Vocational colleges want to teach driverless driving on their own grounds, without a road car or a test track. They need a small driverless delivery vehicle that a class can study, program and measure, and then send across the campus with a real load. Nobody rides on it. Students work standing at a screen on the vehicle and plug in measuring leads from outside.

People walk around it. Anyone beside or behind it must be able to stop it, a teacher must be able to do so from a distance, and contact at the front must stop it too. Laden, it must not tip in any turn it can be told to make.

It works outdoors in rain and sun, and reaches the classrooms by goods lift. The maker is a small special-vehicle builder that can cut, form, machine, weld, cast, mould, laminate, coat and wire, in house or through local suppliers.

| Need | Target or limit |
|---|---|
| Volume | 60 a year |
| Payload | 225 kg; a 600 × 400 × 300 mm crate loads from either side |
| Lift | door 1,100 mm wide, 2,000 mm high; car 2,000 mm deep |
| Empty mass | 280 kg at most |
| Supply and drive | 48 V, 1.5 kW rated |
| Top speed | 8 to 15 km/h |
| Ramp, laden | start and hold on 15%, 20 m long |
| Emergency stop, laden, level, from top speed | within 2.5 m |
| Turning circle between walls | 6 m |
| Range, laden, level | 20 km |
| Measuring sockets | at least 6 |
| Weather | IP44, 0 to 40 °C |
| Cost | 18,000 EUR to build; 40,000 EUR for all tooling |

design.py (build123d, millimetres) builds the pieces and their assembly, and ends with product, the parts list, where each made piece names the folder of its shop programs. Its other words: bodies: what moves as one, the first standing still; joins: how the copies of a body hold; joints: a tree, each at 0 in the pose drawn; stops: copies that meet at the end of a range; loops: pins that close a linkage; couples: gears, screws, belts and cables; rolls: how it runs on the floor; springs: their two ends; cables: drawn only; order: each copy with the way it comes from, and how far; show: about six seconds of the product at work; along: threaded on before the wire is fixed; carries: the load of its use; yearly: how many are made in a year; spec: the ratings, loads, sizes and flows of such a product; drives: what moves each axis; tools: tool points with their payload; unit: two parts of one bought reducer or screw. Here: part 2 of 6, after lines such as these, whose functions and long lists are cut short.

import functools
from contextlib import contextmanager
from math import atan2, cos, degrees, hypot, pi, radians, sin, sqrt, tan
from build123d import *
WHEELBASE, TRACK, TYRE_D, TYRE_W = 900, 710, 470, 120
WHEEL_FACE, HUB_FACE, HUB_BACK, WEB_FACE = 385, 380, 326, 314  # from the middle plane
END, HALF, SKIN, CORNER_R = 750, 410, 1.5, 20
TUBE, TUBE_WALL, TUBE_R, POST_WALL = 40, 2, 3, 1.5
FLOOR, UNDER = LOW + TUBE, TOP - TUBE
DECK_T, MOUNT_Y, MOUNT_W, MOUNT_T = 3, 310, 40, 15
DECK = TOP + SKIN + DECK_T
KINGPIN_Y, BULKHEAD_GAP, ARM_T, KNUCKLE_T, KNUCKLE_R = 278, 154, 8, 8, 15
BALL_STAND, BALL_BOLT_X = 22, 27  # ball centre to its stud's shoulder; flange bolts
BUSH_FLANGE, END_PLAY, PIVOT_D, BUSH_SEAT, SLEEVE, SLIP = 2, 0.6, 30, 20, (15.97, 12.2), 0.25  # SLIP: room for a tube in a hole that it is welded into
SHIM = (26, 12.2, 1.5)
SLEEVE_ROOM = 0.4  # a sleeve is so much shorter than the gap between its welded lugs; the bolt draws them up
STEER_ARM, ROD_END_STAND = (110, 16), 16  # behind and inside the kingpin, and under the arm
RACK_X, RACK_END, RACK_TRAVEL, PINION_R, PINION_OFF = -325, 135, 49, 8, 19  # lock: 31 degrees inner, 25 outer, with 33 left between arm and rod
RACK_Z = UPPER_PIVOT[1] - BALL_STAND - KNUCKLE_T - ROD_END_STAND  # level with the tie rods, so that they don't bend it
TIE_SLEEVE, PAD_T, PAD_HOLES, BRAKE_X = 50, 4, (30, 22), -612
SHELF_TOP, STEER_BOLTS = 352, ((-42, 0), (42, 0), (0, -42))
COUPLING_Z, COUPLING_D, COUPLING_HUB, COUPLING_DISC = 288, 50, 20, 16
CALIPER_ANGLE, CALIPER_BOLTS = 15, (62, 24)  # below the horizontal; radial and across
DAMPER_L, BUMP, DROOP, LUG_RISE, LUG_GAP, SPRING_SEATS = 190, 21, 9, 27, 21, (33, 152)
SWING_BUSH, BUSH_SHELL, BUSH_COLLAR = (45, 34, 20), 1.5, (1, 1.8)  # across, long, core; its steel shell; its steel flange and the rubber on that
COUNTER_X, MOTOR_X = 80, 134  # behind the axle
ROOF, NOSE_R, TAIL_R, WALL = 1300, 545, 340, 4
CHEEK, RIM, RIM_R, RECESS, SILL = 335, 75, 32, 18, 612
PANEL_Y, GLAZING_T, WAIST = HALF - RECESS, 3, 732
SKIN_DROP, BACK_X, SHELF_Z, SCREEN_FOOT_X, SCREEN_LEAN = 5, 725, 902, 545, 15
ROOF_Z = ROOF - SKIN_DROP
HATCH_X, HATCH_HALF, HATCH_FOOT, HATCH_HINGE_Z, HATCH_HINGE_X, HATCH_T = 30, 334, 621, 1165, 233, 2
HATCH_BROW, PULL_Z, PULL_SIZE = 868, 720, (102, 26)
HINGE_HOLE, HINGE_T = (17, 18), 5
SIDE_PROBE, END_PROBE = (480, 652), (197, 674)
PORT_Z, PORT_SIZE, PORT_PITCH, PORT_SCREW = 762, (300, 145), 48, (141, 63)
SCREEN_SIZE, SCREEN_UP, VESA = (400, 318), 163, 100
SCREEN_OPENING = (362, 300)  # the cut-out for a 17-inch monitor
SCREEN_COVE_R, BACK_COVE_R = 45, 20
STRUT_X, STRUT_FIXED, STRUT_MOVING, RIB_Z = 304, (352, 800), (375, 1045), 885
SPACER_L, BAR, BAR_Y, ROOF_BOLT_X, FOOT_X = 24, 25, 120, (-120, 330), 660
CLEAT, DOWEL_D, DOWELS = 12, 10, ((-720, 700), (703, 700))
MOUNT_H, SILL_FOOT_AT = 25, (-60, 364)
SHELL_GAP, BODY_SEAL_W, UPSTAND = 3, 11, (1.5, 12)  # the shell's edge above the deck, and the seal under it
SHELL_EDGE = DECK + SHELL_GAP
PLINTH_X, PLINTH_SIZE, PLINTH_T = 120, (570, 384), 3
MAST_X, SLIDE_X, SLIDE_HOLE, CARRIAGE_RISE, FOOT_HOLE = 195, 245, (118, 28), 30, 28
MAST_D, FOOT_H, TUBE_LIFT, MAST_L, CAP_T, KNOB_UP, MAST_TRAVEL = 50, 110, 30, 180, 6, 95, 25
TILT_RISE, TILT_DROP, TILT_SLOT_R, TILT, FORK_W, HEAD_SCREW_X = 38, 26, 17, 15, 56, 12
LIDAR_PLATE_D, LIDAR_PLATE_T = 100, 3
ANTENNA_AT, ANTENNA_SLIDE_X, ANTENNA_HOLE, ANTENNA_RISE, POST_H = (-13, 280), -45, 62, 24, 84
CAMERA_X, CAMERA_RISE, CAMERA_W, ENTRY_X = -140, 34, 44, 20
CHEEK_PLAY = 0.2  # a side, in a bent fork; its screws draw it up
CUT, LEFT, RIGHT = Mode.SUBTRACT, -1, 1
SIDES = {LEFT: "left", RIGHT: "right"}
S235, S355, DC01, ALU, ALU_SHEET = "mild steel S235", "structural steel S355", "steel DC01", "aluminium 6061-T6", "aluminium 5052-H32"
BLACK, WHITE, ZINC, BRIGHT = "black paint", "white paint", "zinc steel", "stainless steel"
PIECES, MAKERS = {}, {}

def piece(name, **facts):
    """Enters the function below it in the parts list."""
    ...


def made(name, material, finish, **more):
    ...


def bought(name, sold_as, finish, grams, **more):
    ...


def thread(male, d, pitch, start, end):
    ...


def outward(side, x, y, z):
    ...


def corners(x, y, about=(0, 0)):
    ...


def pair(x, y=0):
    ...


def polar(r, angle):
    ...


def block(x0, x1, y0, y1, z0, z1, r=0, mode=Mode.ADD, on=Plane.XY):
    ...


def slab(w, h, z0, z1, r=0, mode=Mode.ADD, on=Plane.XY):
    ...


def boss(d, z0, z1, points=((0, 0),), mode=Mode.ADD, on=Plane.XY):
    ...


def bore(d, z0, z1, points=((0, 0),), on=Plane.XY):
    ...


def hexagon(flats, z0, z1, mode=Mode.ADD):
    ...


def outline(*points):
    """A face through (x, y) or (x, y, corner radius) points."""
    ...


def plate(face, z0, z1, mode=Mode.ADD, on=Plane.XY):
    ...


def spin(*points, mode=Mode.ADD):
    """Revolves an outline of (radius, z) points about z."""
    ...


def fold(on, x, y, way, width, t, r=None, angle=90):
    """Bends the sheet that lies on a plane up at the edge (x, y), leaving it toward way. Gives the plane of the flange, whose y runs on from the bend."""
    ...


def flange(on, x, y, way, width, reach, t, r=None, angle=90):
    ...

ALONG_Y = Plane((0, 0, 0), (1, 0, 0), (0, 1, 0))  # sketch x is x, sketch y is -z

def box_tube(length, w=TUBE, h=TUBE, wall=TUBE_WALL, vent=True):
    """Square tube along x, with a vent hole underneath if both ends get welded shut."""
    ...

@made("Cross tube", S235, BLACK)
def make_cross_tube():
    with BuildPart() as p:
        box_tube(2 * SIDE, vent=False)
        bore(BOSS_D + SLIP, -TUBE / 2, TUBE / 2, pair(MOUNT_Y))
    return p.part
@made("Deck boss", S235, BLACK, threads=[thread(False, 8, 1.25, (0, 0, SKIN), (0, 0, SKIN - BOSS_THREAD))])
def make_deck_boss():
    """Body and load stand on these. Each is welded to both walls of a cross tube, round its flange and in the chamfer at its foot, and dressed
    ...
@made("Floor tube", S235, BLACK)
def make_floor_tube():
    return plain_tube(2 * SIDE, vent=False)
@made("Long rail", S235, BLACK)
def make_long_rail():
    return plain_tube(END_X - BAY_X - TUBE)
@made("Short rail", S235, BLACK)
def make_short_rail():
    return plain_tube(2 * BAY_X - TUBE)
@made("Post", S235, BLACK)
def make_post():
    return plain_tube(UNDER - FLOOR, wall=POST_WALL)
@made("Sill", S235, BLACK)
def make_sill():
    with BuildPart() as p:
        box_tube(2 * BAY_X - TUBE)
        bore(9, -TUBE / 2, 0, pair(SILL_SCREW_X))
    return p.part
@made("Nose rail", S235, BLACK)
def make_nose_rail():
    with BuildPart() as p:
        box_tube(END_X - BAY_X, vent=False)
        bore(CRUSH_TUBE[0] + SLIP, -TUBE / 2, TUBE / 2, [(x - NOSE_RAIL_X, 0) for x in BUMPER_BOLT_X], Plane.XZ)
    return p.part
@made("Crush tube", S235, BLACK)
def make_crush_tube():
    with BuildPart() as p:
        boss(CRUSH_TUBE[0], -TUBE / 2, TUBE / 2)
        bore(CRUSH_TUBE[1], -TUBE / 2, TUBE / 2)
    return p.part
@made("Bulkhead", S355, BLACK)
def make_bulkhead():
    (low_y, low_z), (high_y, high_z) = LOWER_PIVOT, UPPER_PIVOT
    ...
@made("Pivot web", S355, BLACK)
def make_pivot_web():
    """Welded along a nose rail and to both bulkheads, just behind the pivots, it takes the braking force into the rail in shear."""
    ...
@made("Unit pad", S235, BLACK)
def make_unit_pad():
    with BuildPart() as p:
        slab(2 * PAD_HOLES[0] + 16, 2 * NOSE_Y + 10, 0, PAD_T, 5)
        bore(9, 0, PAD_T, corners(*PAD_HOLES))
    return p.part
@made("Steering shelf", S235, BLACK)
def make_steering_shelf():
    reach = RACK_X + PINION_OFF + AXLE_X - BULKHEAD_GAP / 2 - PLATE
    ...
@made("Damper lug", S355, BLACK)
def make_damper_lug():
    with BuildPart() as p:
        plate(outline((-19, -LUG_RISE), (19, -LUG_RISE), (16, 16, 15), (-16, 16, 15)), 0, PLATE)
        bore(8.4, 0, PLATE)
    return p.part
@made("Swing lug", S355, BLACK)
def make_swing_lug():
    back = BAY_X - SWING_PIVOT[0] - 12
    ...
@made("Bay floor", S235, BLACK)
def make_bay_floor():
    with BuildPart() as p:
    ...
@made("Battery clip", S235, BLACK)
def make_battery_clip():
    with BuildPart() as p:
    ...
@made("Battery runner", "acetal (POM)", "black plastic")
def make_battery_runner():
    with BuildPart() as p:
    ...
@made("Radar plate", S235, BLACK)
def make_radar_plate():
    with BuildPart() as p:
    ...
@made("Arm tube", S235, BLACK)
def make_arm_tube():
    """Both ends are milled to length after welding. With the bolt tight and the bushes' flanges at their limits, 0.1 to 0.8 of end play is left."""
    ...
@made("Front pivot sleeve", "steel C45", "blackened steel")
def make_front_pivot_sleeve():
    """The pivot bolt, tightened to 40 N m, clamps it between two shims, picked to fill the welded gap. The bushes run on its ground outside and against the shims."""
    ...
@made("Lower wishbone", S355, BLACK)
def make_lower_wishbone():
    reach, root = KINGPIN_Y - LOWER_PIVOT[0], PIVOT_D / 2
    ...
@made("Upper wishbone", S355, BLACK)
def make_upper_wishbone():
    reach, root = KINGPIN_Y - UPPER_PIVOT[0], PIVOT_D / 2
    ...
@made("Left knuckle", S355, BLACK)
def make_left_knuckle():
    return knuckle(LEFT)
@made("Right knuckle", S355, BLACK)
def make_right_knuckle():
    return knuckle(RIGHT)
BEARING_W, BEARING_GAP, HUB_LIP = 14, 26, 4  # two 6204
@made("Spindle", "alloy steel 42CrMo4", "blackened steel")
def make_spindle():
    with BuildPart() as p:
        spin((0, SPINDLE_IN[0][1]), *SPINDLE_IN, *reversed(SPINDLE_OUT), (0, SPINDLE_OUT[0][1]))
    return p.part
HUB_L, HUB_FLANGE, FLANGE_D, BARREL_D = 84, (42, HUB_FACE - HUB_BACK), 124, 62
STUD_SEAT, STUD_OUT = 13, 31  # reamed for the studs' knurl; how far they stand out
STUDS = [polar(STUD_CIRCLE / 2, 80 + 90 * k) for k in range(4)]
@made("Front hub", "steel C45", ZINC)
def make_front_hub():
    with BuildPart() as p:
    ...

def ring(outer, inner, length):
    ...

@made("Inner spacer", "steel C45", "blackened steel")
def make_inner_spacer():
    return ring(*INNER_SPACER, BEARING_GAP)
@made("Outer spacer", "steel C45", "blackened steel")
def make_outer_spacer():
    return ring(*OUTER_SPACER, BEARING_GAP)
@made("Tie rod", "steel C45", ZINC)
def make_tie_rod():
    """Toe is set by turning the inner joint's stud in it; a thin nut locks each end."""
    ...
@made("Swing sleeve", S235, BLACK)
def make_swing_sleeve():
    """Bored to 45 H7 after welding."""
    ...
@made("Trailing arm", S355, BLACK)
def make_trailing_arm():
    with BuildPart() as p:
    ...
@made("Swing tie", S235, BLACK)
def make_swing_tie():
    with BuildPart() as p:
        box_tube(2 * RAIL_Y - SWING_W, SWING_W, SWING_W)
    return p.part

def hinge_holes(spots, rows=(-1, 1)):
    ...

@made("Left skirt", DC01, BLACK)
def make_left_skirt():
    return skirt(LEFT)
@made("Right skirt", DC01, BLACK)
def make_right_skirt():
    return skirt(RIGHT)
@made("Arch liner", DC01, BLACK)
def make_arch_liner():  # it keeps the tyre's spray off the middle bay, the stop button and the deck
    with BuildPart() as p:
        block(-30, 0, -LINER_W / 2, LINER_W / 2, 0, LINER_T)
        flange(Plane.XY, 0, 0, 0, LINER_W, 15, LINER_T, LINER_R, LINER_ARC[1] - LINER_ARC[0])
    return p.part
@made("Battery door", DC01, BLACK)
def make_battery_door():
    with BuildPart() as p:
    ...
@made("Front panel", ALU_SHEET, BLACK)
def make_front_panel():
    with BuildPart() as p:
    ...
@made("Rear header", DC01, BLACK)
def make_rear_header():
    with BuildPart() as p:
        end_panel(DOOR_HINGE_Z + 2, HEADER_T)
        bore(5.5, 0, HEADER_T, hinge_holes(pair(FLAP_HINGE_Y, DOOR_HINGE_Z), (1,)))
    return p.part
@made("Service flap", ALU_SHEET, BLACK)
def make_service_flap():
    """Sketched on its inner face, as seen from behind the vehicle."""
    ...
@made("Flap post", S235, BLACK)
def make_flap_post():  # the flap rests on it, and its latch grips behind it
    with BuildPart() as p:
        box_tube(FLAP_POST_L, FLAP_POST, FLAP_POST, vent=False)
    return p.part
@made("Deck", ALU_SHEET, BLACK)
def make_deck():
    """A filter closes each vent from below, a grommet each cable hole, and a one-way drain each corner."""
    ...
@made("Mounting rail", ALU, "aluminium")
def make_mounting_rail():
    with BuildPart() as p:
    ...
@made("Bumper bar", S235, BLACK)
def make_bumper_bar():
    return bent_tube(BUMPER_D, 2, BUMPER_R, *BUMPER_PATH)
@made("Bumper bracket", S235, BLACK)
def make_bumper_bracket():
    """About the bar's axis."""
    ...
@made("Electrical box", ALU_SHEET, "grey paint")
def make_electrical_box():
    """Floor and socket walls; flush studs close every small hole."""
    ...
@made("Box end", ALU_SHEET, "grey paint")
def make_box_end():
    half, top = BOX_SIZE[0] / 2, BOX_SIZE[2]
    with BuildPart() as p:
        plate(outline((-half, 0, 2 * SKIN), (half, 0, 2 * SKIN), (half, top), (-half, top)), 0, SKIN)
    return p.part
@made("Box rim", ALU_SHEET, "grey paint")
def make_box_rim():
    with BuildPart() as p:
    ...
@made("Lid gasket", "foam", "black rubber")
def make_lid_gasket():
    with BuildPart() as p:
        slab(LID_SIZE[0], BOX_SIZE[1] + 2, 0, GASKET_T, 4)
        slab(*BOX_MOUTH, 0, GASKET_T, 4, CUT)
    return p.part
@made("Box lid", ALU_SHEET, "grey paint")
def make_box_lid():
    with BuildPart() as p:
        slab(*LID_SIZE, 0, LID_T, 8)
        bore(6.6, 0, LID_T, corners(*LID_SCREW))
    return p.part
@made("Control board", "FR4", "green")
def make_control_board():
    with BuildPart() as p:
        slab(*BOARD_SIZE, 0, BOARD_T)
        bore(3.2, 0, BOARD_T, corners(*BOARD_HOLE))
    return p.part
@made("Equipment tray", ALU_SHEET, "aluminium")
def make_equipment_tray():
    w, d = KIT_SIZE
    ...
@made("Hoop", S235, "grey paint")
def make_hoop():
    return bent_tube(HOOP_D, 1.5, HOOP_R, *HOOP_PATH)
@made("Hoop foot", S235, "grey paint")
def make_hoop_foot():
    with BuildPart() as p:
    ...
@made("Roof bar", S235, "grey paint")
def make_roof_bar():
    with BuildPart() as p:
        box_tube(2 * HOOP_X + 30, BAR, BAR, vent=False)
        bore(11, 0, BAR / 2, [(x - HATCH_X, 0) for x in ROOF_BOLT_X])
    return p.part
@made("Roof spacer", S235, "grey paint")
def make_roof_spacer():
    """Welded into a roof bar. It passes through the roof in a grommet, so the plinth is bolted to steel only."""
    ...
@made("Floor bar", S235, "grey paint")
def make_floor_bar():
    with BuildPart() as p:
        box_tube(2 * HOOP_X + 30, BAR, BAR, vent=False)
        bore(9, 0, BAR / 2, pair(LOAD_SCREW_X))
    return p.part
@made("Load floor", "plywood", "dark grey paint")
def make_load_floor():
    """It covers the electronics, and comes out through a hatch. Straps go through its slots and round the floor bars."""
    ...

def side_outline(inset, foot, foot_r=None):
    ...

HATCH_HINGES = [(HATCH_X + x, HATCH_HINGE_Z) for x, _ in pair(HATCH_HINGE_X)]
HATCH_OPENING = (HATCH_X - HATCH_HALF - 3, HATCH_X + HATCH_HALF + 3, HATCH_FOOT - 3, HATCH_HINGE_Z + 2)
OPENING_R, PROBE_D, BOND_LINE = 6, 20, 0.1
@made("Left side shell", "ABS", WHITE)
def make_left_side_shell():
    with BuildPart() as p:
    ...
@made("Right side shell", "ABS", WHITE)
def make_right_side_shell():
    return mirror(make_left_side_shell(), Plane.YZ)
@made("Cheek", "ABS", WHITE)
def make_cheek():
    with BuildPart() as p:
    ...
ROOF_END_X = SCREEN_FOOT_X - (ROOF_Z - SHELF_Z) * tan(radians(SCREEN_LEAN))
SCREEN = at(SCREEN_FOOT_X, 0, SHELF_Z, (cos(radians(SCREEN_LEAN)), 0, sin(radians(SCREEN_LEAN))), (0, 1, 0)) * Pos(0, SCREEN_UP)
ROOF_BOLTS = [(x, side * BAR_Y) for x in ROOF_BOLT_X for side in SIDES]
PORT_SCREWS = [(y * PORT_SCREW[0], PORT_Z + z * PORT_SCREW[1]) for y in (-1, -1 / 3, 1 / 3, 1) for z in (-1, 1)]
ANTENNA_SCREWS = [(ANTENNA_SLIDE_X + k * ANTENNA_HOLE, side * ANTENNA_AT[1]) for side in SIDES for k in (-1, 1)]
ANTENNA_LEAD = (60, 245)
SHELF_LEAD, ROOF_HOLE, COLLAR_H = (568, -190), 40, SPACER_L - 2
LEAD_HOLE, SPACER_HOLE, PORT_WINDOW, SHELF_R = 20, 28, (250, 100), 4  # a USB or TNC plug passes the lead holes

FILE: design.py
@made("Centre skin", "ABS", WHITE)
def make_centre_skin():
    """Nose, roof, screen wall, shelf, back and sill in one hot-bent strip, in the vehicle's own axes."""
    nose, below = SKIN_DROP - END, DECK - 20
    with BuildPart() as p:
        with BuildSketch(Plane.XZ):
            add(outline((nose, below), (END, below), (END, SILL - 20, 12), (BACK_X, SILL + 5, 8), (BACK_X, SHELF_Z, 10), (SCREEN_FOOT_X, SHELF_Z, SHELF_R), (ROOF_END_X, ROOF_Z, 10), (nose, ROOF_Z, NOSE_R - SKIN_DROP)))
            offset(amount=-WALL, mode=CUT)
        extrude(amount=CHEEK, both=True)
        split(bisect_by=Plane.XY.offset(SHELL_EDGE))
        slab(*SCREEN_OPENING, -WALL, 0, 3, CUT, Plane(SCREEN))
        slab(*PORT_WINDOW, BACK_X - WALL, BACK_X, 6, CUT, Plane.YZ.shift_origin((0, 0, PORT_Z)))
        bore(4.5, BACK_X - WALL, BACK_X, PORT_SCREWS, Plane.YZ)
        bore(PROBE_D, BACK_X - WALL, BACK_X, pair(*END_PROBE), Plane.YZ)
        bore(PROBE_D, nose, nose + WALL, pair(*END_PROBE), Plane.YZ)
        bore(SPACER_HOLE, ROOF_Z - WALL, ROOF_Z, ROOF_BOLTS)
        bore(5.5, ROOF_Z - WALL, ROOF_Z, ANTENNA_SCREWS)
        bore(ROOF_HOLE, ROOF_Z - WALL, ROOF_Z, [(ENTRY_X, 0)])
        bore(LEAD_HOLE, ROOF_Z - WALL, ROOF_Z, [(ANTENNA_LEAD[0], side * ANTENNA_LEAD[1]) for side in SIDES])
        bore(LEAD_HOLE, SHELF_Z - WALL, SHELF_Z, [SHELF_LEAD])
    return p.part


def cleat(outside, inside, pad_ends):
    """A strip on the cheek that locates a wall and gives it a 12 mm lap; two dowels place it."""
    with BuildPart() as p:
        with BuildSketch():
            add(outside)
            add(inside, mode=CUT)
            for (x, z), (x0, x1) in zip(DOWELS, pad_ends):
                add(outline((x0, z - CLEAT), (x1, z - CLEAT), (x1, z + CLEAT), (x0, z + CLEAT)))
        extrude(amount=CLEAT)
        bore(DOWEL_D + 0.2, 0, CLEAT, DOWELS)
    return p.part


def under_skin(inset, foot):
    lean = inset * (1 / cos(radians(SCREEN_LEAN)) - tan(radians(SCREEN_LEAN)))
    nose, back, shelf, roof = SKIN_DROP - END + inset, BACK_X - inset, SHELF_Z - inset, ROOF_Z - inset
    return outline((nose, foot), (back, foot), (back, shelf, 6), (SCREEN_FOOT_X - lean, shelf, SHELF_R + inset), (ROOF_END_X - lean, roof, 6), (nose, roof, NOSE_R - SKIN_DROP - inset))


CLEAT_FOOT = SILL + 15
(FRONT_DOWEL, _), (REAR_DOWEL, _) = DOWELS


@made("Skin cleat", "ABS", "white plastic")
def make_skin_cleat():
    inset = WALL + BOND_LINE
    return cleat(under_skin(inset, CLEAT_FOOT), under_skin(inset + CLEAT, DECK), [(SKIN_DROP - END + CLEAT, FRONT_DOWEL + CLEAT), (REAR_DOWEL - CLEAT, BACK_X - CLEAT)])


@made("Side cleat", "ABS", "white plastic")
def make_side_cleat():
    inset = WALL + 0.7  # the side shell's draft closes the gap
    return cleat(side_outline(inset, CLEAT_FOOT), side_outline(inset + CLEAT, DECK), [(CLEAT - END, FRONT_DOWEL + CLEAT), (REAR_DOWEL - CLEAT, END - CLEAT)])


DOWEL_L = 2 * CLEAT + WALL


@made("Cleat dowel", "ABS", "white plastic")
def make_cleat_dowel():
    with BuildPart() as p:
        boss(DOWEL_D, -DOWEL_L / 2, DOWEL_L / 2)
    return p.part


def cove_section(r, lip=1):
    """The blend between a wall, along x, and a cheek, along y."""
    with BuildSketch() as s:
        Rectangle(r + lip, r + lip, align=Align.MIN)
        with Locations((r + lip, r + lip)):
            Circle(r, mode=CUT)
    return s.sketch


SCREEN_COVE_ENDS = (3.2, (ROOF_Z - SHELF_Z) / cos(radians(SCREEN_LEAN)) - 1)  # up the wall from the shelf
BACK_COVE_ENDS = (SILL + 10, SHELF_Z - 5)


@made("Right screen cove", "ABS", WHITE)
def make_right_screen_cove():
    """Both ends are mitred to lie level. The coves are glued in and filled"""
    with BuildPart() as p:
        plate(cove_section(SCREEN_COVE_R), SCREEN_COVE_ENDS[0] - SCREEN_COVE_R, SCREEN_COVE_ENDS[1])
        for z, keep in zip(SCREEN_COVE_ENDS, (Keep.TOP, Keep.BOTTOM)):
            split(bisect_by=Plane((0, 0, z), z_dir=(0, sin(radians(SCREEN_LEAN)), cos(radians(SCREEN_LEAN)))), keep=keep)
    return p.part


@made("Left screen cove", "ABS", WHITE)
def make_left_screen_cove():
    return mirror(make_right_screen_cove(), Plane.YZ)


@made("Back cove", "ABS", WHITE)
def make_back_cove():
    half = (BACK_COVE_ENDS[1] - BACK_COVE_ENDS[0]) / 2
    with BuildPart() as p:
        plate(cove_section(BACK_COVE_R), -half, half)
    return p.part


@made("Roof collar", ALU, "aluminium")
def make_roof_collar():  # it keeps rain that runs under the plinth out of the cable hole
    with BuildPart() as p:
        boss(ROOF_HOLE + 10, -COLLAR_H / 2, COLLAR_H / 2)
        bore(ROOF_HOLE, -COLLAR_H / 2, COLLAR_H / 2)
    return p.part


def angle_bar(length, leg, wall=3, tall=None):
    """Along x, with its corner on the axis."""
    block(-length / 2, length / 2, 0, leg, 0, wall)
    block(-length / 2, length / 2, 0, wall, 0, tall or leg)


@made("Shell foot", ALU, "aluminium")
def make_shell_foot():
    with BuildPart() as p:
        angle_bar(60, 40)
        bore(9, 0, 3, [(0, CHEEK - MOUNT_Y)])
    return p.part


JAMB_Y = PANEL_Y - 2 * WALL


@made("Sill foot", ALU, "aluminium")
def make_sill_foot():  # it carries the side shell, and is the fixed point from which the body grows in the sun
    with BuildPart() as p:
        angle_bar(100, 40, tall=60)
        bore(8.7, 0, 3, [(0, JAMB_Y - SILL_FOOT_AT[1])])
    return p.part


@made("Strut bracket", ALU, "aluminium")
def make_strut_bracket():
    with BuildPart() as p:
        angle_bar(80, 40)
        bore(6.6, -3, 0, [(0, JAMB_Y - STRUT_FIXED[0])], Plane.XZ)
    return p.part


SEAL_INSIDE = (-HATCH_HALF + 12, HATCH_HALF - 12, HATCH_FOOT + 12, HATCH_HINGE_Z - 11)


@made("Hatch frame", "ABS", "white plastic")
def make_hatch_frame():
    with BuildPart() as p:
        block(-HATCH_HALF - 30, HATCH_HALF + 30, SILL, HATCH_HINGE_Z + 35, 0, WALL, 5)
        block(*SEAL_INSIDE, 0, WALL, 5, CUT)
        bore(5.5, 0, WALL, hinge_holes(pair(HATCH_HINGE_X, HATCH_HINGE_Z), (1,)))
    return p.part


@bought("Hatch seal", "self-adhesive hollow EPDM weather strip 7 wide for gaps of 2 to 4, closing force 20 N/m", "black rubber", 30, material="rubber EPDM")
def make_hatch_seal():  # drawn pressed flat, as it sits
    x0, x1, z0, z1 = SEAL_INSIDE
    with BuildPart() as p:
        block(x0 - 7, x1 + 7, z0 - 7, z1 + 7, 0, 2.3, 12)
        block(x0 - 6, x1 + 6, z0 - 6, z1 + 6, 0.7, 1.6, 11, CUT)
        block(x0 - 1, x1 + 1, z0 - 1, z1 + 1, 0, 2.3, 6)
        block(*SEAL_INSIDE, 0, 2.3, 5, CUT)
    return p.part


@bought("Body seal", "self-adhesive hollow EPDM sill seal 11 x 5 with an upstand of 12, for gaps of 1.5 to 4.5, closing force 20 N/m, joined to a ring 4550 round", "black rubber", 200, material="rubber EPDM")
def make_body_seal():
    """The shell's whole lower edge stands on its bulb and laps its upstand. Drawn pressed flat, as it sits"""
    high, lip = SHELL_GAP + 0.4, BODY_SEAL_W - UPSTAND[0]
    inset = lambda by, z0, z1, mode=Mode.ADD: slab(2 * (END - by), 2 * (HALF - by), z0, z1, RIM_R + 3 - by, mode)
    with BuildPart() as p:
        inset(0.3, 0, high)
        inset(1.3, 1, high - 1, CUT)
        inset(lip, 0, UPSTAND[1])
        inset(BODY_SEAL_W, 0, UPSTAND[1], CUT)
    return p.part


def hinge_notches(spots):
    """The hinges sit on packers, so that no screw clamps the acrylic."""
    for x, z in spots:
        block(x - 26, x + 26, z - 26, z + 26, 0, GLAZING_T, 3, CUT)


@made("Hinge packer", ALU_SHEET, BLACK)
def make_hinge_packer():
    with BuildPart() as p:
        block(-25, 25, 3, 25, 0, GLAZING_T, 2)
        bore(5.5, 0, GLAZING_T, pair(*HINGE_HOLE))
    return p.part


HINGE_RAIL_T, HINGE_RAIL_UP = 2, 33


@made("Hinge rail", ALU, "aluminium")
def make_hinge_rail():
    with BuildPart() as p:
        angle_bar(2 * HATCH_HALF + 50, 25, HINGE_RAIL_T)
        bore(5.5, 0, HINGE_RAIL_T, hinge_holes(pair(HATCH_HINGE_X, HINGE_RAIL_UP), (-1,)))
    return p.part


@made("Side glazing", "acrylic", "#0c1016 plastic")
def make_side_glazing():
    with BuildPart() as p:
        plate(side_outline(RIM + 1, WAIST), 0, GLAZING_T)
        block(*HATCH_OPENING, 0, GLAZING_T, OPENING_R, CUT)
        hinge_notches(HATCH_HINGES)
    return p.part


HATCH_SCREWS = hinge_holes(pair(HATCH_HINGE_X, HATCH_HINGE_Z), (-1,))


@made("Hatch", ALU_SHEET, WHITE)
def make_hatch():
    with BuildPart() as p:
        block(-HATCH_HALF, HATCH_HALF, HATCH_FOOT, HATCH_HINGE_Z - 2, 0, HATCH_T, 4)
        slab(*PULL_SIZE, 0, HATCH_T, 2, CUT, Plane.XY.shift_origin((0, PULL_Z, 0)))
        bore(5.5, 0, HATCH_T, HATCH_SCREWS)
    return p.part


@made("Hatch glazing", "acrylic", "#0c1016 plastic")
def make_hatch_glazing():
    toe, top = HATCH_HALF - 4, HATCH_HINGE_Z - 2
    half = [(toe - (HATCH_BROW - WAIST), HATCH_BROW, 150), (toe, WAIST), (HATCH_HALF, WAIST), (HATCH_HALF, top, 4)]
    with BuildPart() as p:
        plate(outline(*half, *[(-q[0], *q[1:]) for q in reversed(half)]), 0, GLAZING_T)
        hinge_notches(pair(HATCH_HINGE_X, HATCH_HINGE_Z))
    return p.part


@made("Hatch rib", ALU, WHITE)
def make_hatch_rib():
    with BuildPart() as p:
        angle_bar(480, 25)
        bore(6.6, -3, 0, pair(STRUT_MOVING[1] - RIB_Z, PANEL_Y - HATCH_T - STRUT_MOVING[0]), Plane.XZ)
    return p.part


@made("Hatch rail", ALU, WHITE)
def make_hatch_rail():
    with BuildPart() as p:
        angle_bar(530, 25)
    return p.part


PORTS = [((i - 1.5) * PORT_PITCH, j * PORT_PITCH / 2) for i in range(4) for j in (-1, 1)]


@made("Connector panel", ALU_SHEET, WHITE)
def make_connector_panel():
    with BuildPart() as p:
        slab(*PORT_SIZE, 0, 2, 5)
        bore(12.3, 0, 2, PORTS)
        bore(4.5, 0, 2, [(y, z - PORT_Z) for y, z in PORT_SCREWS])
    return p.part


PORT_GASKET_T, PORT_LIFT = 1.5, 1


@made("Panel gasket", "foam", "black rubber")
def make_panel_gasket():
    with BuildPart() as p:
        slab(PORT_SIZE[0] - 2, PORT_SIZE[1] - 2, 0, PORT_GASKET_T, 4)
        slab(*PORT_WINDOW, 0, PORT_GASKET_T, 6, CUT)
        bore(4.5, 0, PORT_GASKET_T, [(y, z - PORT_Z) for y, z in PORT_SCREWS])
    return p.part


SCREEN_BACK, SCREEN_SEAL_T, SCREEN_LIFT = 36, 3, 2
SCREEN_BAR = (20, SCREEN_BACK - SCREEN_LIFT - WALL, 2)  # wide, high, wall
SCREEN_BAR_X, SCREEN_RAIL_UP = [(v + SCREEN_BAR[0]) / 2 + 1 for v in SCREEN_OPENING]


@made("Screen seal", "foam", "black rubber")
def make_screen_seal():
    with BuildPart() as p:
        slab(*SCREEN_SIZE, 0, SCREEN_SEAL_T, 3)
        slab(*SCREEN_OPENING, 0, SCREEN_SEAL_T, 3, CUT)
    return p.part


@made("Screen strap", ALU_SHEET, "aluminium")
def make_screen_strap():
    """A channel on the monitor's back. Its ends bear on the frame behind the wall; under the seal's 500 N it bows 0.3"""
    length, half = 2 * SCREEN_BAR_X + 24, VESA / 2 + 12
    with BuildPart() as p:
        slab(length, 2 * half, 0, 2)
        for k in (-1, 1):
            flange(Plane.XY, 0, k * half, 90 * k, length, 26, 2)
        bore(4.5, 0, 2, corners(VESA / 2, VESA / 2))  # VESA 100
    return p.part


@made("Screen bar", ALU, "aluminium")
def make_screen_bar():  # with the rails it makes a frame behind the whole seal, and its height sets the squeeze at a third
    with BuildPart() as p:
        box_tube(2 * SCREEN_RAIL_UP + SCREEN_BAR[0], *SCREEN_BAR, vent=False)
    return p.part


@made("Screen rail", ALU, "aluminium")
def make_screen_rail():  # it backs the wall above or below the monitor; under the seal's 90 N it bows 0.04
    with BuildPart() as p:
        box_tube(2 * SCREEN_BAR_X - SCREEN_BAR[0], *SCREEN_BAR, vent=False)
        bore(4, 0, SCREEN_BAR[1] / 2)
    return p.part


# Roof plinth and sensor mounts
PLINTH_NUTS = corners(*SLIDE_HOLE, (SLIDE_X, 0)) + [(CAMERA_X + k * 14, 0) for k in (-1, 1)]


@made("Roof plinth", ALU_SHEET, WHITE)
def make_roof_plinth():
    """Sketched on its top face, with the slopes standing toward the roof."""
    w, d = PLINTH_SIZE
    slope = (SPACER_L + PLINTH_T - 2) / sin(radians(45)) - 2 * PLINTH_T * tan(radians(22.5)) - PLINTH_T
    flare = slope * cos(radians(45)) + 1.8
    local = lambda points: [(x - PLINTH_X, -y) for x, y in points]
    with BuildPart() as p:
        slab(w, d, 0, PLINTH_T)
        for x, y, way, width in ((w / 2, 0, 0, d), (0, d / 2, 90, w), (-w / 2, 0, 180, d), (0, -d / 2, 270, w)):
            half = width / 2 - 0.5
            side = fold(Plane.XY, x, y, way, 2 * half, PLINTH_T, angle=45)
            plate(outline((-half, 0), (half, 0), (half + flare, slope), (-half - flare, slope)), 0, PLINTH_T, on=side)
        bore(9, 0, PLINTH_T, local(ROOF_BOLTS))
        bore(6.4, 0, PLINTH_T, local(PLINTH_NUTS))
        bore(ROOF_HOLE, 0, PLINTH_T, local([(ENTRY_X, 0)]))
    return p.part


FOOT_OUTSIDE, FOOT_FLANGE, MAST_BORE = [(30.5, FOOT_H), (31.5, FOOT_H - 1), (31.5, 8), (46, 8), (47, 7)], 47, MAST_D + 0.5


@made("Mast foot", ALU, WHITE)
def make_mast_foot():
    with BuildPart() as p:
        spin(*reversed(FOOT_OUTSIDE), (MAST_BORE / 2, FOOT_H), (MAST_BORE / 2, 0), (FOOT_FLANGE, 0))
        bore(5.5, 0, 8, corners(FOOT_HOLE, FOOT_HOLE))
        bore(6, 0, 40, [(0, KNOB_UP)], Plane.XZ)
    return p.part


GROOVE_L, GROOVE_W, GROOVE_DEEP = 2 * MAST_TRAVEL + 6.2, 7, 2


@made("Mast tube", ALU, WHITE)
def make_mast_tube():
    with BuildPart() as p:
        boss(MAST_D, 0, MAST_L)
        bore(MAST_D - 10, 0, MAST_L)
        with BuildSketch(Plane.XZ.offset(MAST_D / 2)), Locations((0, KNOB_UP - TUBE_LIFT)):
            SlotOverall(GROOVE_L, GROOVE_W, rotation=90)  # the knob's screw runs in it
        extrude(amount=-GROOVE_DEEP, mode=CUT)
    return p.part


CAP_SPIGOT = [(18.8, -14), (19.8, -13), (19.8, 0), (35, 0)]


@made("Mast cap", ALU, WHITE)
def make_mast_cap():
    with BuildPart() as p:
        spin((0, CAP_SPIGOT[0][1]), *CAP_SPIGOT, (35, CAP_T), (0, CAP_T))
        bore(5, CAP_SPIGOT[0][1], CAP_T, pair(HEAD_SCREW_X))
    return p.part


def fork(width, rise, t, long, nose):
    """A U with round-nosed cheeks; gives the cheeks' planes and the height of the pivot on them."""
    slab(long, width - 4 * t, 0, t)
    cheeks = [fold(Plane.XY, 0, k * (width / 2 - 2 * t), 90 * k, long, t) for k in (-1, 1)]
    for cheek in cheeks:
        plate(outline((-long / 2, 0), (long / 2, 0), (long / 2, rise - 2 * t + nose, 12), (-long / 2, rise - 2 * t + nose, 12)), 0, t, on=cheek)
    return cheeks, rise - 2 * t


@made("Head fork", ALU_SHEET, "grey paint")
def make_head_fork():
    with BuildPart() as p:
        cheeks, pivot = fork(FORK_W, TILT_RISE, 3, 44, 12)
        bore(5.5, 0, 3, pair(HEAD_SCREW_X))
        for cheek in cheeks:
            bore(6.4, 0, 3, [(0, pivot), (0, pivot - TILT_SLOT_R)], cheek)
    return p.part


@made("Lidar cradle", ALU_SHEET, "grey paint")
def make_lidar_cradle():
    with BuildPart() as p:
        cheeks, pivot = fork(FORK_W + 2 * (3 + CHEEK_PLAY), TILT_DROP, 3, 44, TILT_SLOT_R + 9)
        bore(5.5, 0, 3, pair(HEAD_SCREW_X))
        for cheek in cheeks:
            bore(5.2, 0, 3, [(0, pivot)], cheek)
            with BuildSketch(mode=Mode.PRIVATE) as slot:
                with BuildLine(mode=Mode.PRIVATE) as swing:
                    CenterArc((0, pivot), TILT_SLOT_R, 90 - TILT, 2 * TILT)
                SlotArc(swing.wire(), 5.3)
            plate(slot.sketch, 0, 3, CUT, cheek)
    return p.part


@made("Lidar plate", ALU_SHEET, "grey paint")
def make_lidar_plate():
    with BuildPart() as p:
        boss(LIDAR_PLATE_D, 0, LIDAR_PLATE_T)
        bore(5.5, 0, LIDAR_PLATE_T, pair(HEAD_SCREW_X))
    return p.part


@made("Camera bracket", ALU_SHEET, "dark grey paint")
def make_camera_bracket():
    with BuildPart() as p:
        cheeks, pivot = fork(CAMERA_W + 2 * (2 + CHEEK_PLAY), CAMERA_RISE, 2, 50, 12)
        bore(5.5, 0, 2, pair(14))
        for cheek in cheeks:
            bore(4.5, 0, 2, [(0, pivot)], cheek)
    return p.part


POST_TOP = [(6.9, POST_H + 14), (7.94, POST_H + 13), (7.94, POST_H), (10, POST_H)]  # 5/8-11 UNC survey thread
POST_FOOT = [(3.3, -14), (4, -13.3), (4, 0), (10, 0)]
POST_RELIEF = ((12.5, 4), (6, 2.5))  # diameter and width of the thread reliefs


@made("Antenna post", ALU, WHITE)
def make_antenna_post():
    with BuildPart() as p:
        spin((0, POST_FOOT[0][1]), *POST_FOOT, *reversed(POST_TOP), (0, POST_TOP[0][1]))
        for (d, width), z, way in zip(POST_RELIEF, (POST_H, 0), (1, -1)):
            spin((d / 2, z), (12, z), (12, z + way * width), (d / 2, z + way * width), mode=CUT)
    return p.part


# Standard fasteners
COARSE = {3: 0.5, 4: 0.7, 5: 0.8, 6: 1, 8: 1.25, 10: 1.5, 12: 1.75, 16: 2}
FLATS = {4: 7, 5: 8, 6: 10, 8: 13, 10: 16, 12: 18, 16: 24}
KEY = {3: 2.5, 4: 2.5, 5: 3, 6: 4, 8: 5, 10: 8}
SCREWS = {"Cap screw": "ISO4762", "Button screw": "ISO7380", "Countersunk screw": "ISO10642", "Hex bolt": "ISO4017", "Set screw": "ISO4026"}
NUTS = {"Lock nut": "ISO10511", "Thin nut": "ISO4035", "Clinch nut": "CLINCH"}


def screw_shape(kind, d, length):
    with BuildPart() as p:
        spin((0, -length), (0.44 * d, -length), (d / 2, 0.06 * d - length), (d / 2, 0), (0, 0))
        top = 0
        if kind == "Cap screw":
            boss({3: 5.5, 4: 7, 5: 8.5, 6: 10, 8: 13, 10: 16}[d], 0, top := d)
        elif kind == "Button screw":
            r, top = {4: 3.8, 5: 4.75, 6: 5.25, 8: 7}[d], 0.55 * d
            spin((0, 0), (r, 0), (r, 0.7 * top, 0.55 * top), (0.45 * d, top), (0, top))
        elif kind == "Countersunk screw":
            spin((0, 0), (1.12 * d, 0), (d / 2, -0.62 * d), (0, -0.62 * d))
        elif kind == "Hex bolt":
            hexagon(FLATS[d], 0, {8: 5.3, 10: 6.4, 12: 7.5}[d])
        if kind != "Hex bolt":
            hexagon(d / 2 if kind == "Set screw" else KEY[d], top - 0.4 * d, top, CUT)
    return p.part


def nut_shape(kind, d):
    with BuildPart() as p:
        if kind == "Clinch nut":
            body, shank, high = {4: (7.9, 5.4, 2), 5: (8.7, 6.4, 2), 6: (11, 8.7, 4)}[d]
            boss(body, 0, high)
            boss(shank, -0.9, 0)
        elif kind == "Lock nut":
            steel, high = {4: (3.2, 5), 5: (4.7, 6.2), 6: (5.2, 7), 8: (6.8, 9.2), 10: (8.4, 11.4), 12: (10.8, 14.4), 16: (14.8, 19.6)}[d]
            hexagon(FLATS[d], 0, steel)
            boss(0.9 * FLATS[d], steel, high)
        else:
            hexagon(FLATS[d], 0, high := d / 2)
        bore(d, -1, high)
    return p.part


def standard(name, number, shape, finish=BRIGHT, **more):
    if name not in PIECES:
        piece(name, bought=number, finish=finish, **more)(shape)
    return name


def screw(kind, d, length):
    return standard(f"{kind} M{d}x{length}", f"{SCREWS[kind]} M{d}x{length}", lambda: screw_shape(kind, d, length), ZINC if d > 6 else BRIGHT)


def nut(kind, d):
    return standard(f"{kind} M{d}", f"{NUTS[kind]} M{d}", lambda: nut_shape(kind, d), BRIGHT if d < 8 else ZINC)


def panel_nut(d, pitch):
    def shape():
        with BuildPart() as p:
            hexagon(d + 4, 0, 4)
            bore(d, 0, 4)
        return p.part
    return standard(f"Panel nut M{d}", f"panel nut M{d} x {pitch}", shape, ZINC, material="steel", threads=[thread(False, d, pitch, (0, 0, 0), (0, 0, 4))])


def rivet_nut(d, hole, collar=0):
    def shape():
        with BuildPart() as p:
            boss(hole, -14, 0)
            if collar:
                boss(hole + 5, 0, collar)
            bore(d, -14, collar)
        return p.part
    return standard(f"{'Flanged' if collar else 'Flush'} rivet nut M{d}", f"{'flanged' if collar else 'flush'} steel rivet nut M{d}", shape, ZINC, material="steel", threads=[thread(False, d, COARSE[d], (0, 0, collar), (0, 0, -14))])


def pivot_bolt(d, length):
    threaded = {8: 22, 12: 24}[d]
    return standard(f"Pivot bolt M{d}x{length}", f"hexagon bolt with plain shank, ISO 4014 M{d} x {length}, class 10.9", lambda: screw_shape("Hex bolt", d, length), ZINC, material="steel", threads=[thread(True, d, COARSE[d], (0, 0, threaded - length), (0, 0, -length))])


WASHERS = {4: (9, 4.3, 0.8), 5: (10, 5.3, 1), 8: (16, 8.4, 1.6)}
for d, sizes in WASHERS.items():
    standard(f"Washer M{d}", f"ISO7089 M{d}", functools.partial(ring, *sizes))
standard("Large washer M8", "large washer ISO 7093 M8, 24 x 2", lambda: ring(24, 8.4, 2), ZINC, material="steel")

standard("Washer M16", "ISO7089 M16", lambda: ring(30, 17, 3), ZINC)
standard("Clinch stud", "STUD M5x12", lambda: Solid.make_cylinder(2.5, 12))
standard("Board standoff", "STANDOFF M3x8", lambda: ring(4.2, 3, 8))
standard("Door buffer", "FOOT 10x2", lambda: Solid.make_cylinder(5, 2, Plane.XY.offset(-2)), "black rubber")
standard("Bearing inner ring", "BEARING 6204", lambda: ring(28.6, 20, BEARING_W))
standard("Bearing outer ring", "BEARING 6204", lambda: ring(47, 28.7, BEARING_W))


@bought("Circlip", "internal circlip DIN 472 47 x 1.75", "blackened steel", 6, flexible=True, material="spring steel")
def make_circlip():
    with BuildPart() as p:
        boss(49.5, 0, 1.75)
        bore(42, 0, 1.75)
        block(0, 30, -5, 5, 0, 1.75, mode=CUT)
    return p.part


@bought("Shoulder screw", "shoulder screw ISO 7379 8 x 16, M6", "blackened steel", 13, material="steel", threads=[thread(True, 6, 1, (0, 0, -16), (0, 0, -27))])
def make_shoulder_screw():
    with BuildPart() as p:
        spin((0, 5.5), (6.5, 5.5), (6.5, 0), (4, 0), (4, -16), (3, -16), (3, -27), (0, -27))
        hexagon(4, 2.5, 5.5, CUT)
    return p.part


@bought("Pivot bush", "flanged sintered bronze bush 16 x 20 x 16, flange 24 x 2", "bronze", 15, material="sintered bronze")
def make_pivot_bush():
    with BuildPart() as p:
        spin((8.04, -14), (9.5, -14), (10.02, -13.5), (10.02, 0), (12, 0), (12, BUSH_FLANGE), (8.04, BUSH_FLANGE))
    return p.part


bought("Pivot shim", "hardened and ground shim washer 12.2 x 26, from a set of 1 to 2 thick in steps of 0.1", "blackened steel", 5, material="steel")(lambda: ring(*SHIM))
SWING_BUSHING = "voided rubber bush 45 x 12 x 40, bonded to a steel core and a flanged steel shell, with a rubber thrust collar, 400 N/mm across"


@bought("Swing bush", SWING_BUSHING, "black rubber", 45, material="rubber NR")
def make_swing_bush():
    """The two give 1.5 mm each when one wheel stands 30 higher, so the axle rolls and all tyres stay loaded. Their collars face outward, and each
    takes the side force of one direction against its lug."""
    across, long, core = SWING_BUSH
    collar = long / 2 + BUSH_COLLAR[0]
    with BuildPart() as p:
        boss(across - 2 * BUSH_SHELL, -long / 2, collar)
        boss(across + 3, collar, collar + BUSH_COLLAR[1])
        with BuildSketch(Plane.XY.offset(-long / 2)), Locations((0, 16), (0, -16)):
            SlotOverall(14, 4)
        extrude(amount=TUBE, mode=CUT)
        boss(core + 6, 0.5 - TUBE / 2, 0)
        bore(core + 0.1, -TUBE / 2, TUBE / 2)
    return p.part


@bought("Swing bush shell", SWING_BUSHING, ZINC, 60, material="steel")
def make_swing_bush_shell():
    """Pressed in up to its flange, 0.06 tight."""
    r, half = SWING_BUSH[0] / 2, SWING_BUSH[1] / 2
    inside, top = r - BUSH_SHELL, half + BUSH_COLLAR[0]
    with BuildPart() as p:
        spin((inside, -half), (r - 0.4, -half), (r + 0.03, 1 - half), (r + 0.03, half), (r + 3, half), (r + 3, top), (inside, top))
    return p.part


def centred_ring(outer, inner, length):
    with BuildPart() as p:
        boss(outer, -length / 2, length / 2)
        bore(inner, -length / 2, length / 2)
    return p.part


bought("Swing bush core", SWING_BUSHING, ZINC, 60, material="steel")(lambda: centred_ring(SWING_BUSH[2], 12.2, TUBE - SLEEVE_ROOM))

# Wheels and brakes, bought
WHEEL = "12-inch cast alloy wheel, 4 x 100 with 60 degree seats, centre cap, valve and tubeless tyre 125/65-12"
WHEEL_SEAT = WHEEL_FACE - TRACK / 2
WHEEL_HUB, CONE_H = WHEEL_SEAT + 16, 6
CONE_R = (7, 7 + CONE_H * tan(radians(30)))


@bought("Tyre", WHEEL, "black rubber", 3000, material="rubber NR")
def make_tyre():
    r, half = TYRE_D / 2, TYRE_W / 2
    wall = [(152.5, 40), (152.5, 50), (165.5, 50), (168, 56), (196, half + 1, 70), (r - 5, half - 6, 20), (r, 22)]
    inside = [(r - 12, 40, 16), (196, half - 7, 40), (166, 40)]
    both = lambda points: [*points, *[(q[0], -q[1], *q[2:]) for q in reversed(points)]]
    with BuildPart() as p:
        spin(*both(wall), *reversed(both(inside[::-1])))
        for z in (-30, -11, 11, 30):
            spin((r - 6, z - 2.5), (r + 1, z - 2.5), (r + 1, z + 2.5), (r - 6, z + 2.5), mode=CUT)
        with BuildSketch(Plane.XY.offset(36)) as sipes, PolarLocations(r - 2, 72):
            Rectangle(18, 3)
        extrude(sipes.sketch, 30, mode=CUT)
    return p.part


@bought("Wheel", WHEEL, "aluminium", 2700, material="aluminium A356")
def make_wheel():
    with BuildPart() as p:
        spin((165, 57), (155, 57), (148, 53), (148, 33), (130, 22), (130, -7), (148, -22), (148, -55), (165, -55), (165, -50), (152.5, -50), (152.5, -20), (135, -5), (135, 20), (152.5, 30), (152.5, 50), (165, 50))
        spin((29.1, WHEEL_SEAT), (64, WHEEL_SEAT), (66, WHEEL_HUB), (29.1, WHEEL_HUB))
        with BuildSketch() as spokes:
            with BuildLine(mode=Mode.PRIVATE) as broad:
                ThreePointArc((-33, 14), (-36, 80), (-12, 158))
                Line((-12, 158), (1, 158))
                ThreePointArc((1, 158), (-23, 80), (-18, 26))
                Line((-18, 26), (-33, 14))
            with BuildLine(mode=Mode.PRIVATE) as slim:
                ThreePointArc((0, 31), (-3, 100), (13, 157))
                Line((13, 157), (20, 156))
                ThreePointArc((20, 156), (4, 100), (7, 31))
                Line((7, 31), (0, 31))
            forks = [outline((x, 74), (x + 6, 76), (x - 4, 152 - (x - 47) / 3), (x - 10, 154 - (x - 47) / 3)) for x in (49, 60)]
            with PolarLocations(0, 6):
                add([Face(broad.wire()), Face(slim.wire()), *forks])
            Circle(150, mode=Mode.INTERSECT)
        plate(spokes.sketch, WHEEL_SEAT + 10, 52.5)
        spin((29.1, WHEEL_HUB), (35, WHEEL_HUB), (35, 56), (30, 88, 6), (0, 90), (0, 86), (27, 84), (29.1, 58))  # centre cap
        bore(28, WHEEL_HUB, 60, STUDS)
        bore(2 * CONE_R[0], WHEEL_SEAT, 60, STUDS)
        with Locations(*[(x, y, WHEEL_HUB - CONE_H / 2) for x, y in STUDS]):
            Cone(*CONE_R, CONE_H, mode=CUT)
        boss(8, 24.5, 50, [polar(139, 47)])  # valve
    return p.part


@bought("Wheel nut", "closed wheel nut M12 x 1.5 with 60 degree cone, 90 N m", "chrome", 35, material="steel", threads=[thread(False, 12, 1.5, (0, 0, 0), (0, 0, 21))])
def make_wheel_nut():
    with BuildPart() as p:
        spin((0, 0), (CONE_R[0], 0), (CONE_R[1], CONE_H), (9, CONE_H), (9, 26, 6), (0, 26))
        hexagon(19, CONE_H, 19)
        bore(12, 0, 21)
    return p.part


STUD_TIP = HUB_FLANGE[1] - HUB_FLANGE[0] + STUD_OUT


@bought("Wheel stud", "knurled press-in wheel stud M12 x 1.5 x 43, class 10.9, for a 13 mm hole", ZINC, 45, material="steel", threads=[thread(True, 12, 1.5, (0, 0, 14), (0, 0, STUD_TIP))])
def make_wheel_stud():
    knurl = STUD_SEAT / 2 + 0.03  # its mean; the teeth stand 0.15 higher
    with BuildPart() as p:
        spin((0, -4), (9, -4), (9, 0), (knurl, 0), (knurl, 10), (6, 11), (6, STUD_TIP - 1), (5, STUD_TIP), (0, STUD_TIP))
    return p.part


DISC_IN = 345 - HUB_FACE


@bought("Brake disc", "brake disc 190 x 5 with hat, 4 x 100", "steel", 1350, material="cast iron")
def make_brake_disc():
    with BuildPart() as p:
        spin((29.1, 0), (63, 0), (63, DISC_IN), (95, DISC_IN), (95, DISC_IN + 5), (67, DISC_IN + 5), (67, WHEEL_FACE - HUB_FACE), (29.1, WHEEL_FACE - HUB_FACE))
        bore(13, 0, 10, STUDS)
    return p.part


CALIPER_HOLES = [(CALIPER_BOLTS[0], k * CALIPER_BOLTS[1]) for k in (-1, 1)]


@bought("Caliper", "hydraulic brake caliper with two opposed pistons of 30 and pads of friction 0.4, port M10 x 1", "black paint", 700, material="aluminium A356", threads=[thread(False, 8, 1.25, (x, y, 0), (x, y, 12)) for x, y in CALIPER_HOLES])
def make_caliper():
    disc = HUB_FACE + DISC_IN - WEB_FACE
    with BuildPart() as p:
        plate(outline((72, -33, 6), (110, -33, 8), (118, 0, 60), (110, 33, 8), (72, 33, 6)), 6, disc + 20)
        block(51, 90, -35, 35, 0, 12, 8)
        bore(194, disc - 0.3, disc + 5.3)
        bore(8, 0, 12, CALIPER_HOLES)
        boss(12, -4, 6, [(103, 0)])
    return p.part


# Ball joints, dampers, steering and axle: bought
BALL_JOINT, ROD_END = "sealed ball joint M12 with two-bolt flange", "track rod end M12 with M12 shank"
stud_thread = lambda stand: [thread(True, 12, 1.75, (0, 0, stand + 4), (0, 0, stand + 25))]


def ball_stud(stand):
    with BuildPart() as p:
        Sphere(11)
        spin((0, 8), (6, 8), (6, stand - 3), (9, stand - 3), (9, stand), (6, stand), (6, stand + 25), (0, stand + 25))
    return p.part


def ball_socket():
    Sphere(11.05, mode=CUT)
    spin((0, 6), (8.5, 7), (14, 12.5), (0, 12.5), mode=CUT)


bought("Ball joint stud", BALL_JOINT, ZINC, 75, material="steel", threads=stud_thread(BALL_STAND))(lambda: ball_stud(BALL_STAND))
bought("Rod end stud", ROD_END, ZINC, 70, material="steel", threads=stud_thread(ROD_END_STAND))(lambda: ball_stud(ROD_END_STAND))


@bought("Ball joint housing", BALL_JOINT, "blackened steel", 170, material="steel", threads=[thread(False, 8, 1.25, (x, 0, 4), (x, 0, 12)) for x, _ in pair(BALL_BOLT_X)])
def make_ball_joint_housing():
    with BuildPart() as p:
        boss(34, -14, ARM_T / 2)
        slab(2 * BALL_BOLT_X + 22, 34, ARM_T / 2, 12, 16)
        bore(8, 0, 12, pair(BALL_BOLT_X))
        ball_socket()
    return p.part


@bought("Rod end housing", ROD_END, "blackened steel", 110, material="steel", threads=[thread(True, 12, 1.75, (18, 0, 0), (58, 0, 0))])
def make_rod_end_housing():
    with BuildPart() as p:
        boss(30, -14, 10)
        boss(12, 0, 58, on=Plane.YZ)
        ball_socket()
    return p.part


DAMPER = "coil-over damper 190 between eyes, stroke 30, with rubber-bushed and sleeved eyes, bump rubber and spring 75 N/mm that gives 740 N at ride height"  # the payload takes 12 of the 21 mm
DAMPER_TOP, DAMPER_GUIDE, DAMPER_EYE = 115, 108, (27, 18, 20)


def eye(z, d, width, hole):
    boss(d, -width / 2, width / 2, [(0, z)], on=Plane.YZ)
    bore(hole, -width / 2, width / 2, [(0, z)], Plane.YZ)


@bought("Damper body", DAMPER, "black paint", 330, material="steel")
def make_damper_body():
    seat = SPRING_SEATS[0]
    with BuildPart() as p:
        spin((0, 8), (8, 8), (8, seat - 5), (27, seat - 5), (27, seat), (17.5, seat), (17.5, seat + 6), (15, seat + 6), (15, DAMPER_TOP), (5.05, DAMPER_TOP), (5.05, DAMPER_GUIDE), (12, DAMPER_GUIDE), (12, 40), (0, 40))
        eye(0, *DAMPER_EYE)
    return p.part


@bought("Damper rod", DAMPER, BRIGHT, 220, material="steel")
def make_damper_rod():
    seat, piston, bump = SPRING_SEATS[1], DAMPER_GUIDE - DROOP, DAMPER_TOP + BUMP
    with BuildPart() as p:
        spin((0, piston - 12), (11.95, piston - 12), (11.95, piston), (5, piston), (5, bump), (12, bump), (17.5, seat - 6), (17.5, seat), (27, seat), (27, seat + 5), (8, seat + 5), (8, DAMPER_L - 8), (0, DAMPER_L - 8))
        eye(DAMPER_L, *DAMPER_EYE)
    return p.part


bought("Damper bush", DAMPER, "black rubber", 5, material="rubber NR")(lambda: centred_ring(DAMPER_EYE[2], 12.1, LUG_GAP - 1))
bought("Damper sleeve", DAMPER, ZINC, 10, material="steel")(lambda: centred_ring(12, 8.2, LUG_GAP - SLEEVE_ROOM))


@bought("Damper spring", DAMPER, "black paint", 440, material="spring steel")
def make_damper_spring():
    wire, mean, turns = 8, 44, 8  # its ends are closed and ground
    length = SPRING_SEATS[1] - SPRING_SEATS[0]
    with BuildPart() as p:
        with BuildLine() as coil:
            Helix((length - wire) / turns, length - wire, mean / 2, center=(0, 0, wire / 2))
        with BuildSketch(Plane(coil.line @ 0, z_dir=coil.line % 0)):
            Circle(wire / 2)
        sweep(path=coil.wire(), is_frenet=True)
    return p.part


RACK = "rack and pinion steering gear with bellows, swivelling axial inner joints M12, keyed 14 mm pinion shaft, pinion radius 8, travel 98"
RACK_FOOT, RACK_HALF = FLOOR + PAD_T - RACK_Z, 40
BOOT_ENDS = (RACK_HALF - 8, RACK_HALF + 70)
PAD_THREADS = lambda z: [thread(False, 8, 1.25, (x, y, z), (x, y, z + 12)) for x, y in corners(*PAD_HOLES)]


@bought("Rack housing", RACK, "aluminium", 650, material="aluminium A356", threads=PAD_THREADS(RACK_FOOT))
def make_rack_housing():
    with BuildPart() as p:
        slab(2 * PAD_HOLES[0] + 16, 2 * PAD_HOLES[1] + 18, RACK_FOOT, RACK_FOOT + 12, 6)
        block(-16, 20, -14, 14, RACK_FOOT, 0)
        boss(36, -RACK_HALF, RACK_HALF, on=ALONG_Y)
        boss(38, -24, 30, [(PINION_OFF, 0)])
        bore(22.1, -RACK_HALF, RACK_HALF, on=ALONG_Y)
        bore(14.05, -20, 30, [(PINION_OFF, 0)])
        bore(18, -12.2, 12.2, [(PINION_OFF, 0)])
        bore(8, RACK_FOOT, RACK_FOOT + 12, corners(*PAD_HOLES))
    return p.part


@bought("Rack bar", RACK, BRIGHT, 750, material="steel")
def make_rack_bar():
    with BuildPart() as p:
        boss(22, 20 - RACK_END, RACK_END - 20, on=ALONG_Y)
        for side in SIDES:
            boss(25, side * (RACK_HALF + RACK_TRAVEL), side * (RACK_HALF + RACK_TRAVEL + 5), on=ALONG_Y)  # hard stop
            boss(32, side * (RACK_END - 20), side * (RACK_END + 8), on=ALONG_Y)
            with Locations(outward(side, 0, RACK_END, 0)):
                Sphere(11.05, mode=CUT)
                with Locations((0, 0, 7)):
                    Cone(9, 14, 4, mode=CUT)
    return p.part


@bought("Inner joint stud", RACK, ZINC, 90, material="steel", threads=[thread(True, 12, 1.75, (0, 0, 28), (0, 0, 59))])
def make_inner_joint_stud():
    with BuildPart() as p:
        Sphere(11)
        boss(12, 8, 59)
        hexagon(14, 20, 28)  # for setting the toe
    return p.part


@bought("Rack boot", RACK, "black rubber", 25, material="rubber CR")
def make_rack_boot():
    folds = [(r, RACK_HALF + 2 + 5 * k) for k, r in enumerate((18, 22, 16, 21, 14, 16, 12.7, 14, 12.7, 14, 12.7, 14))]
    inside = [(18, BOOT_ENDS[0]), *folds, (11, BOOT_ENDS[1] - 4), (11, BOOT_ENDS[1])]
    with BuildPart() as p:
        spin(*inside, *[(r + 1.6, z) for r, z in reversed(inside)])
    return p.part


@bought("Rack pinion", RACK, BRIGHT, 110, material="steel")
def make_rack_pinion():
    top = COUPLING_Z + COUPLING_HUB - 1 - RACK_Z
    with BuildPart() as p:
        boss(13.96, -19, top)
        boss(2 * PINION_R - 0.2, -12, 12)
        block(0, 9, -2.48, 2.48, top - 15, top - 1)  # parallel key
    return p.part


OLDHAM = "Oldham coupling 50 x 56 with keyed 14 mm bores and bronze disc, 45 N m, for 2 mm of offset and 2 degrees"
KEYWAY, TENON = (5, 9.3), (10, 6)  # DIN 6885 for a 14 mm shaft


@bought("Steering coupling", OLDHAM, "aluminium", 110, material="aluminium 7075-T6", threads=[thread(False, 6, 1, (COUPLING_D / 2, 0, COUPLING_HUB / 2), (KEYWAY[1], 0, COUPLING_HUB / 2))])
def make_steering_coupling():
    with BuildPart() as p:
        boss(COUPLING_D, 0, COUPLING_HUB)
        slab(COUPLING_D - 2, TENON[0], COUPLING_HUB, COUPLING_HUB + TENON[1], on=Plane.XY.rotated((0, 0, 45)))
        bore(14, 0, COUPLING_HUB + TENON[1])
        block(0, KEYWAY[1], -KEYWAY[0] / 2, KEYWAY[0] / 2, 0, COUPLING_HUB + TENON[1], mode=CUT)
        bore(6, 0, COUPLING_D / 2, [(0, COUPLING_HUB / 2)], Plane.YZ)
    return p.part


@bought("Coupling disc", OLDHAM, "bronze", 190, material="phosphor bronze")
def make_coupling_disc():
    half = COUPLING_DISC / 2
    with BuildPart() as p:
        boss(COUPLING_D, -half, half)
        for k in (-1, 1):
            slab(COUPLING_D + 2, TENON[0] + 0.05, k * half, k * (half - TENON[1] - 0.2), mode=CUT, on=Plane.XY.rotated((0, 0, -45 * k)))
    return p.part


STEERING = "steering servo: 12 V 220 W motor, worm gearbox 18:1, 24 N m rated and 30 peak, keyed 14 mm shaft, with CAN driver and absolute angle sensor, IP65"


@bought("Steering motor", STEERING, "dark grey paint", 2600, material="aluminium A380")
def make_steering_motor():
    with BuildPart() as p:
        slab(104, 104, 0, 8, 24)
        boss(68, 8, 60)
        boss(28, -24, 58, [(36, 42)], on=Plane.YZ)
        boss(70, 56, 170, [(36, 42)], on=Plane.YZ)
        bore(14.05, 0, 60)
        bore(50, 30, 54)
        bore(6.6, 0, 8, STEER_BOLTS)
    return p.part


@bought("Steering shaft", STEERING, BRIGHT, 300, material="steel")
def make_steering_shaft():
    low = COUPLING_Z + COUPLING_HUB + COUPLING_DISC + 1 - SHELF_TOP
    with BuildPart() as p:
        boss(13.96, low, 59)
        boss(48, 30.2, 53.8)  # worm wheel
        block(0, 9, -2.48, 2.48, low + 1, low + 15)  # parallel key
    return p.part


@bought("Steering sensor", STEERING, "black plastic", 60, material="PBT-GF30")
def make_steering_sensor():
    with BuildPart() as p:
        boss(42, 60, 76)
        block(-34, 0, -8, 8, 62, 74)
    return p.part


AXLE = "electric transaxle: 48 V 1.5 kW brushless motor with Hall sensors, 12 V 30 W spring-applied parking brake 16 N m with hand release, two-stage reducer 29.1:1 with differential, IP65"
CASE_HALF, MOTOR_END, TERMINAL_AT = 45, 200, (MOTOR_X, 150, 88)
MOTOR_EARS = [(MOTOR_X + x, z) for x, z in (polar(73, 45 + 90 * k) for k in range(4))]
AXLE_BEARINGS = (CASE_HALF - 14, HUB_FACE - 34)


def pitch_d(centres, teeth, k):
    """Wheel 0 or pinion 1 of a stage, as a plain round with backlash."""
    return 2 * centres * teeth[k] / sum(teeth) - 0.2


def gearcase(grow):
    return outline((-78 - grow, -86 - grow, 68 + grow), (MOTOR_X + 44 + grow, -46 - grow, 40 + grow), (MOTOR_X + 44 + grow, 46 + grow, 40 + grow), (-78 - grow, 86 + grow, 68 + grow))
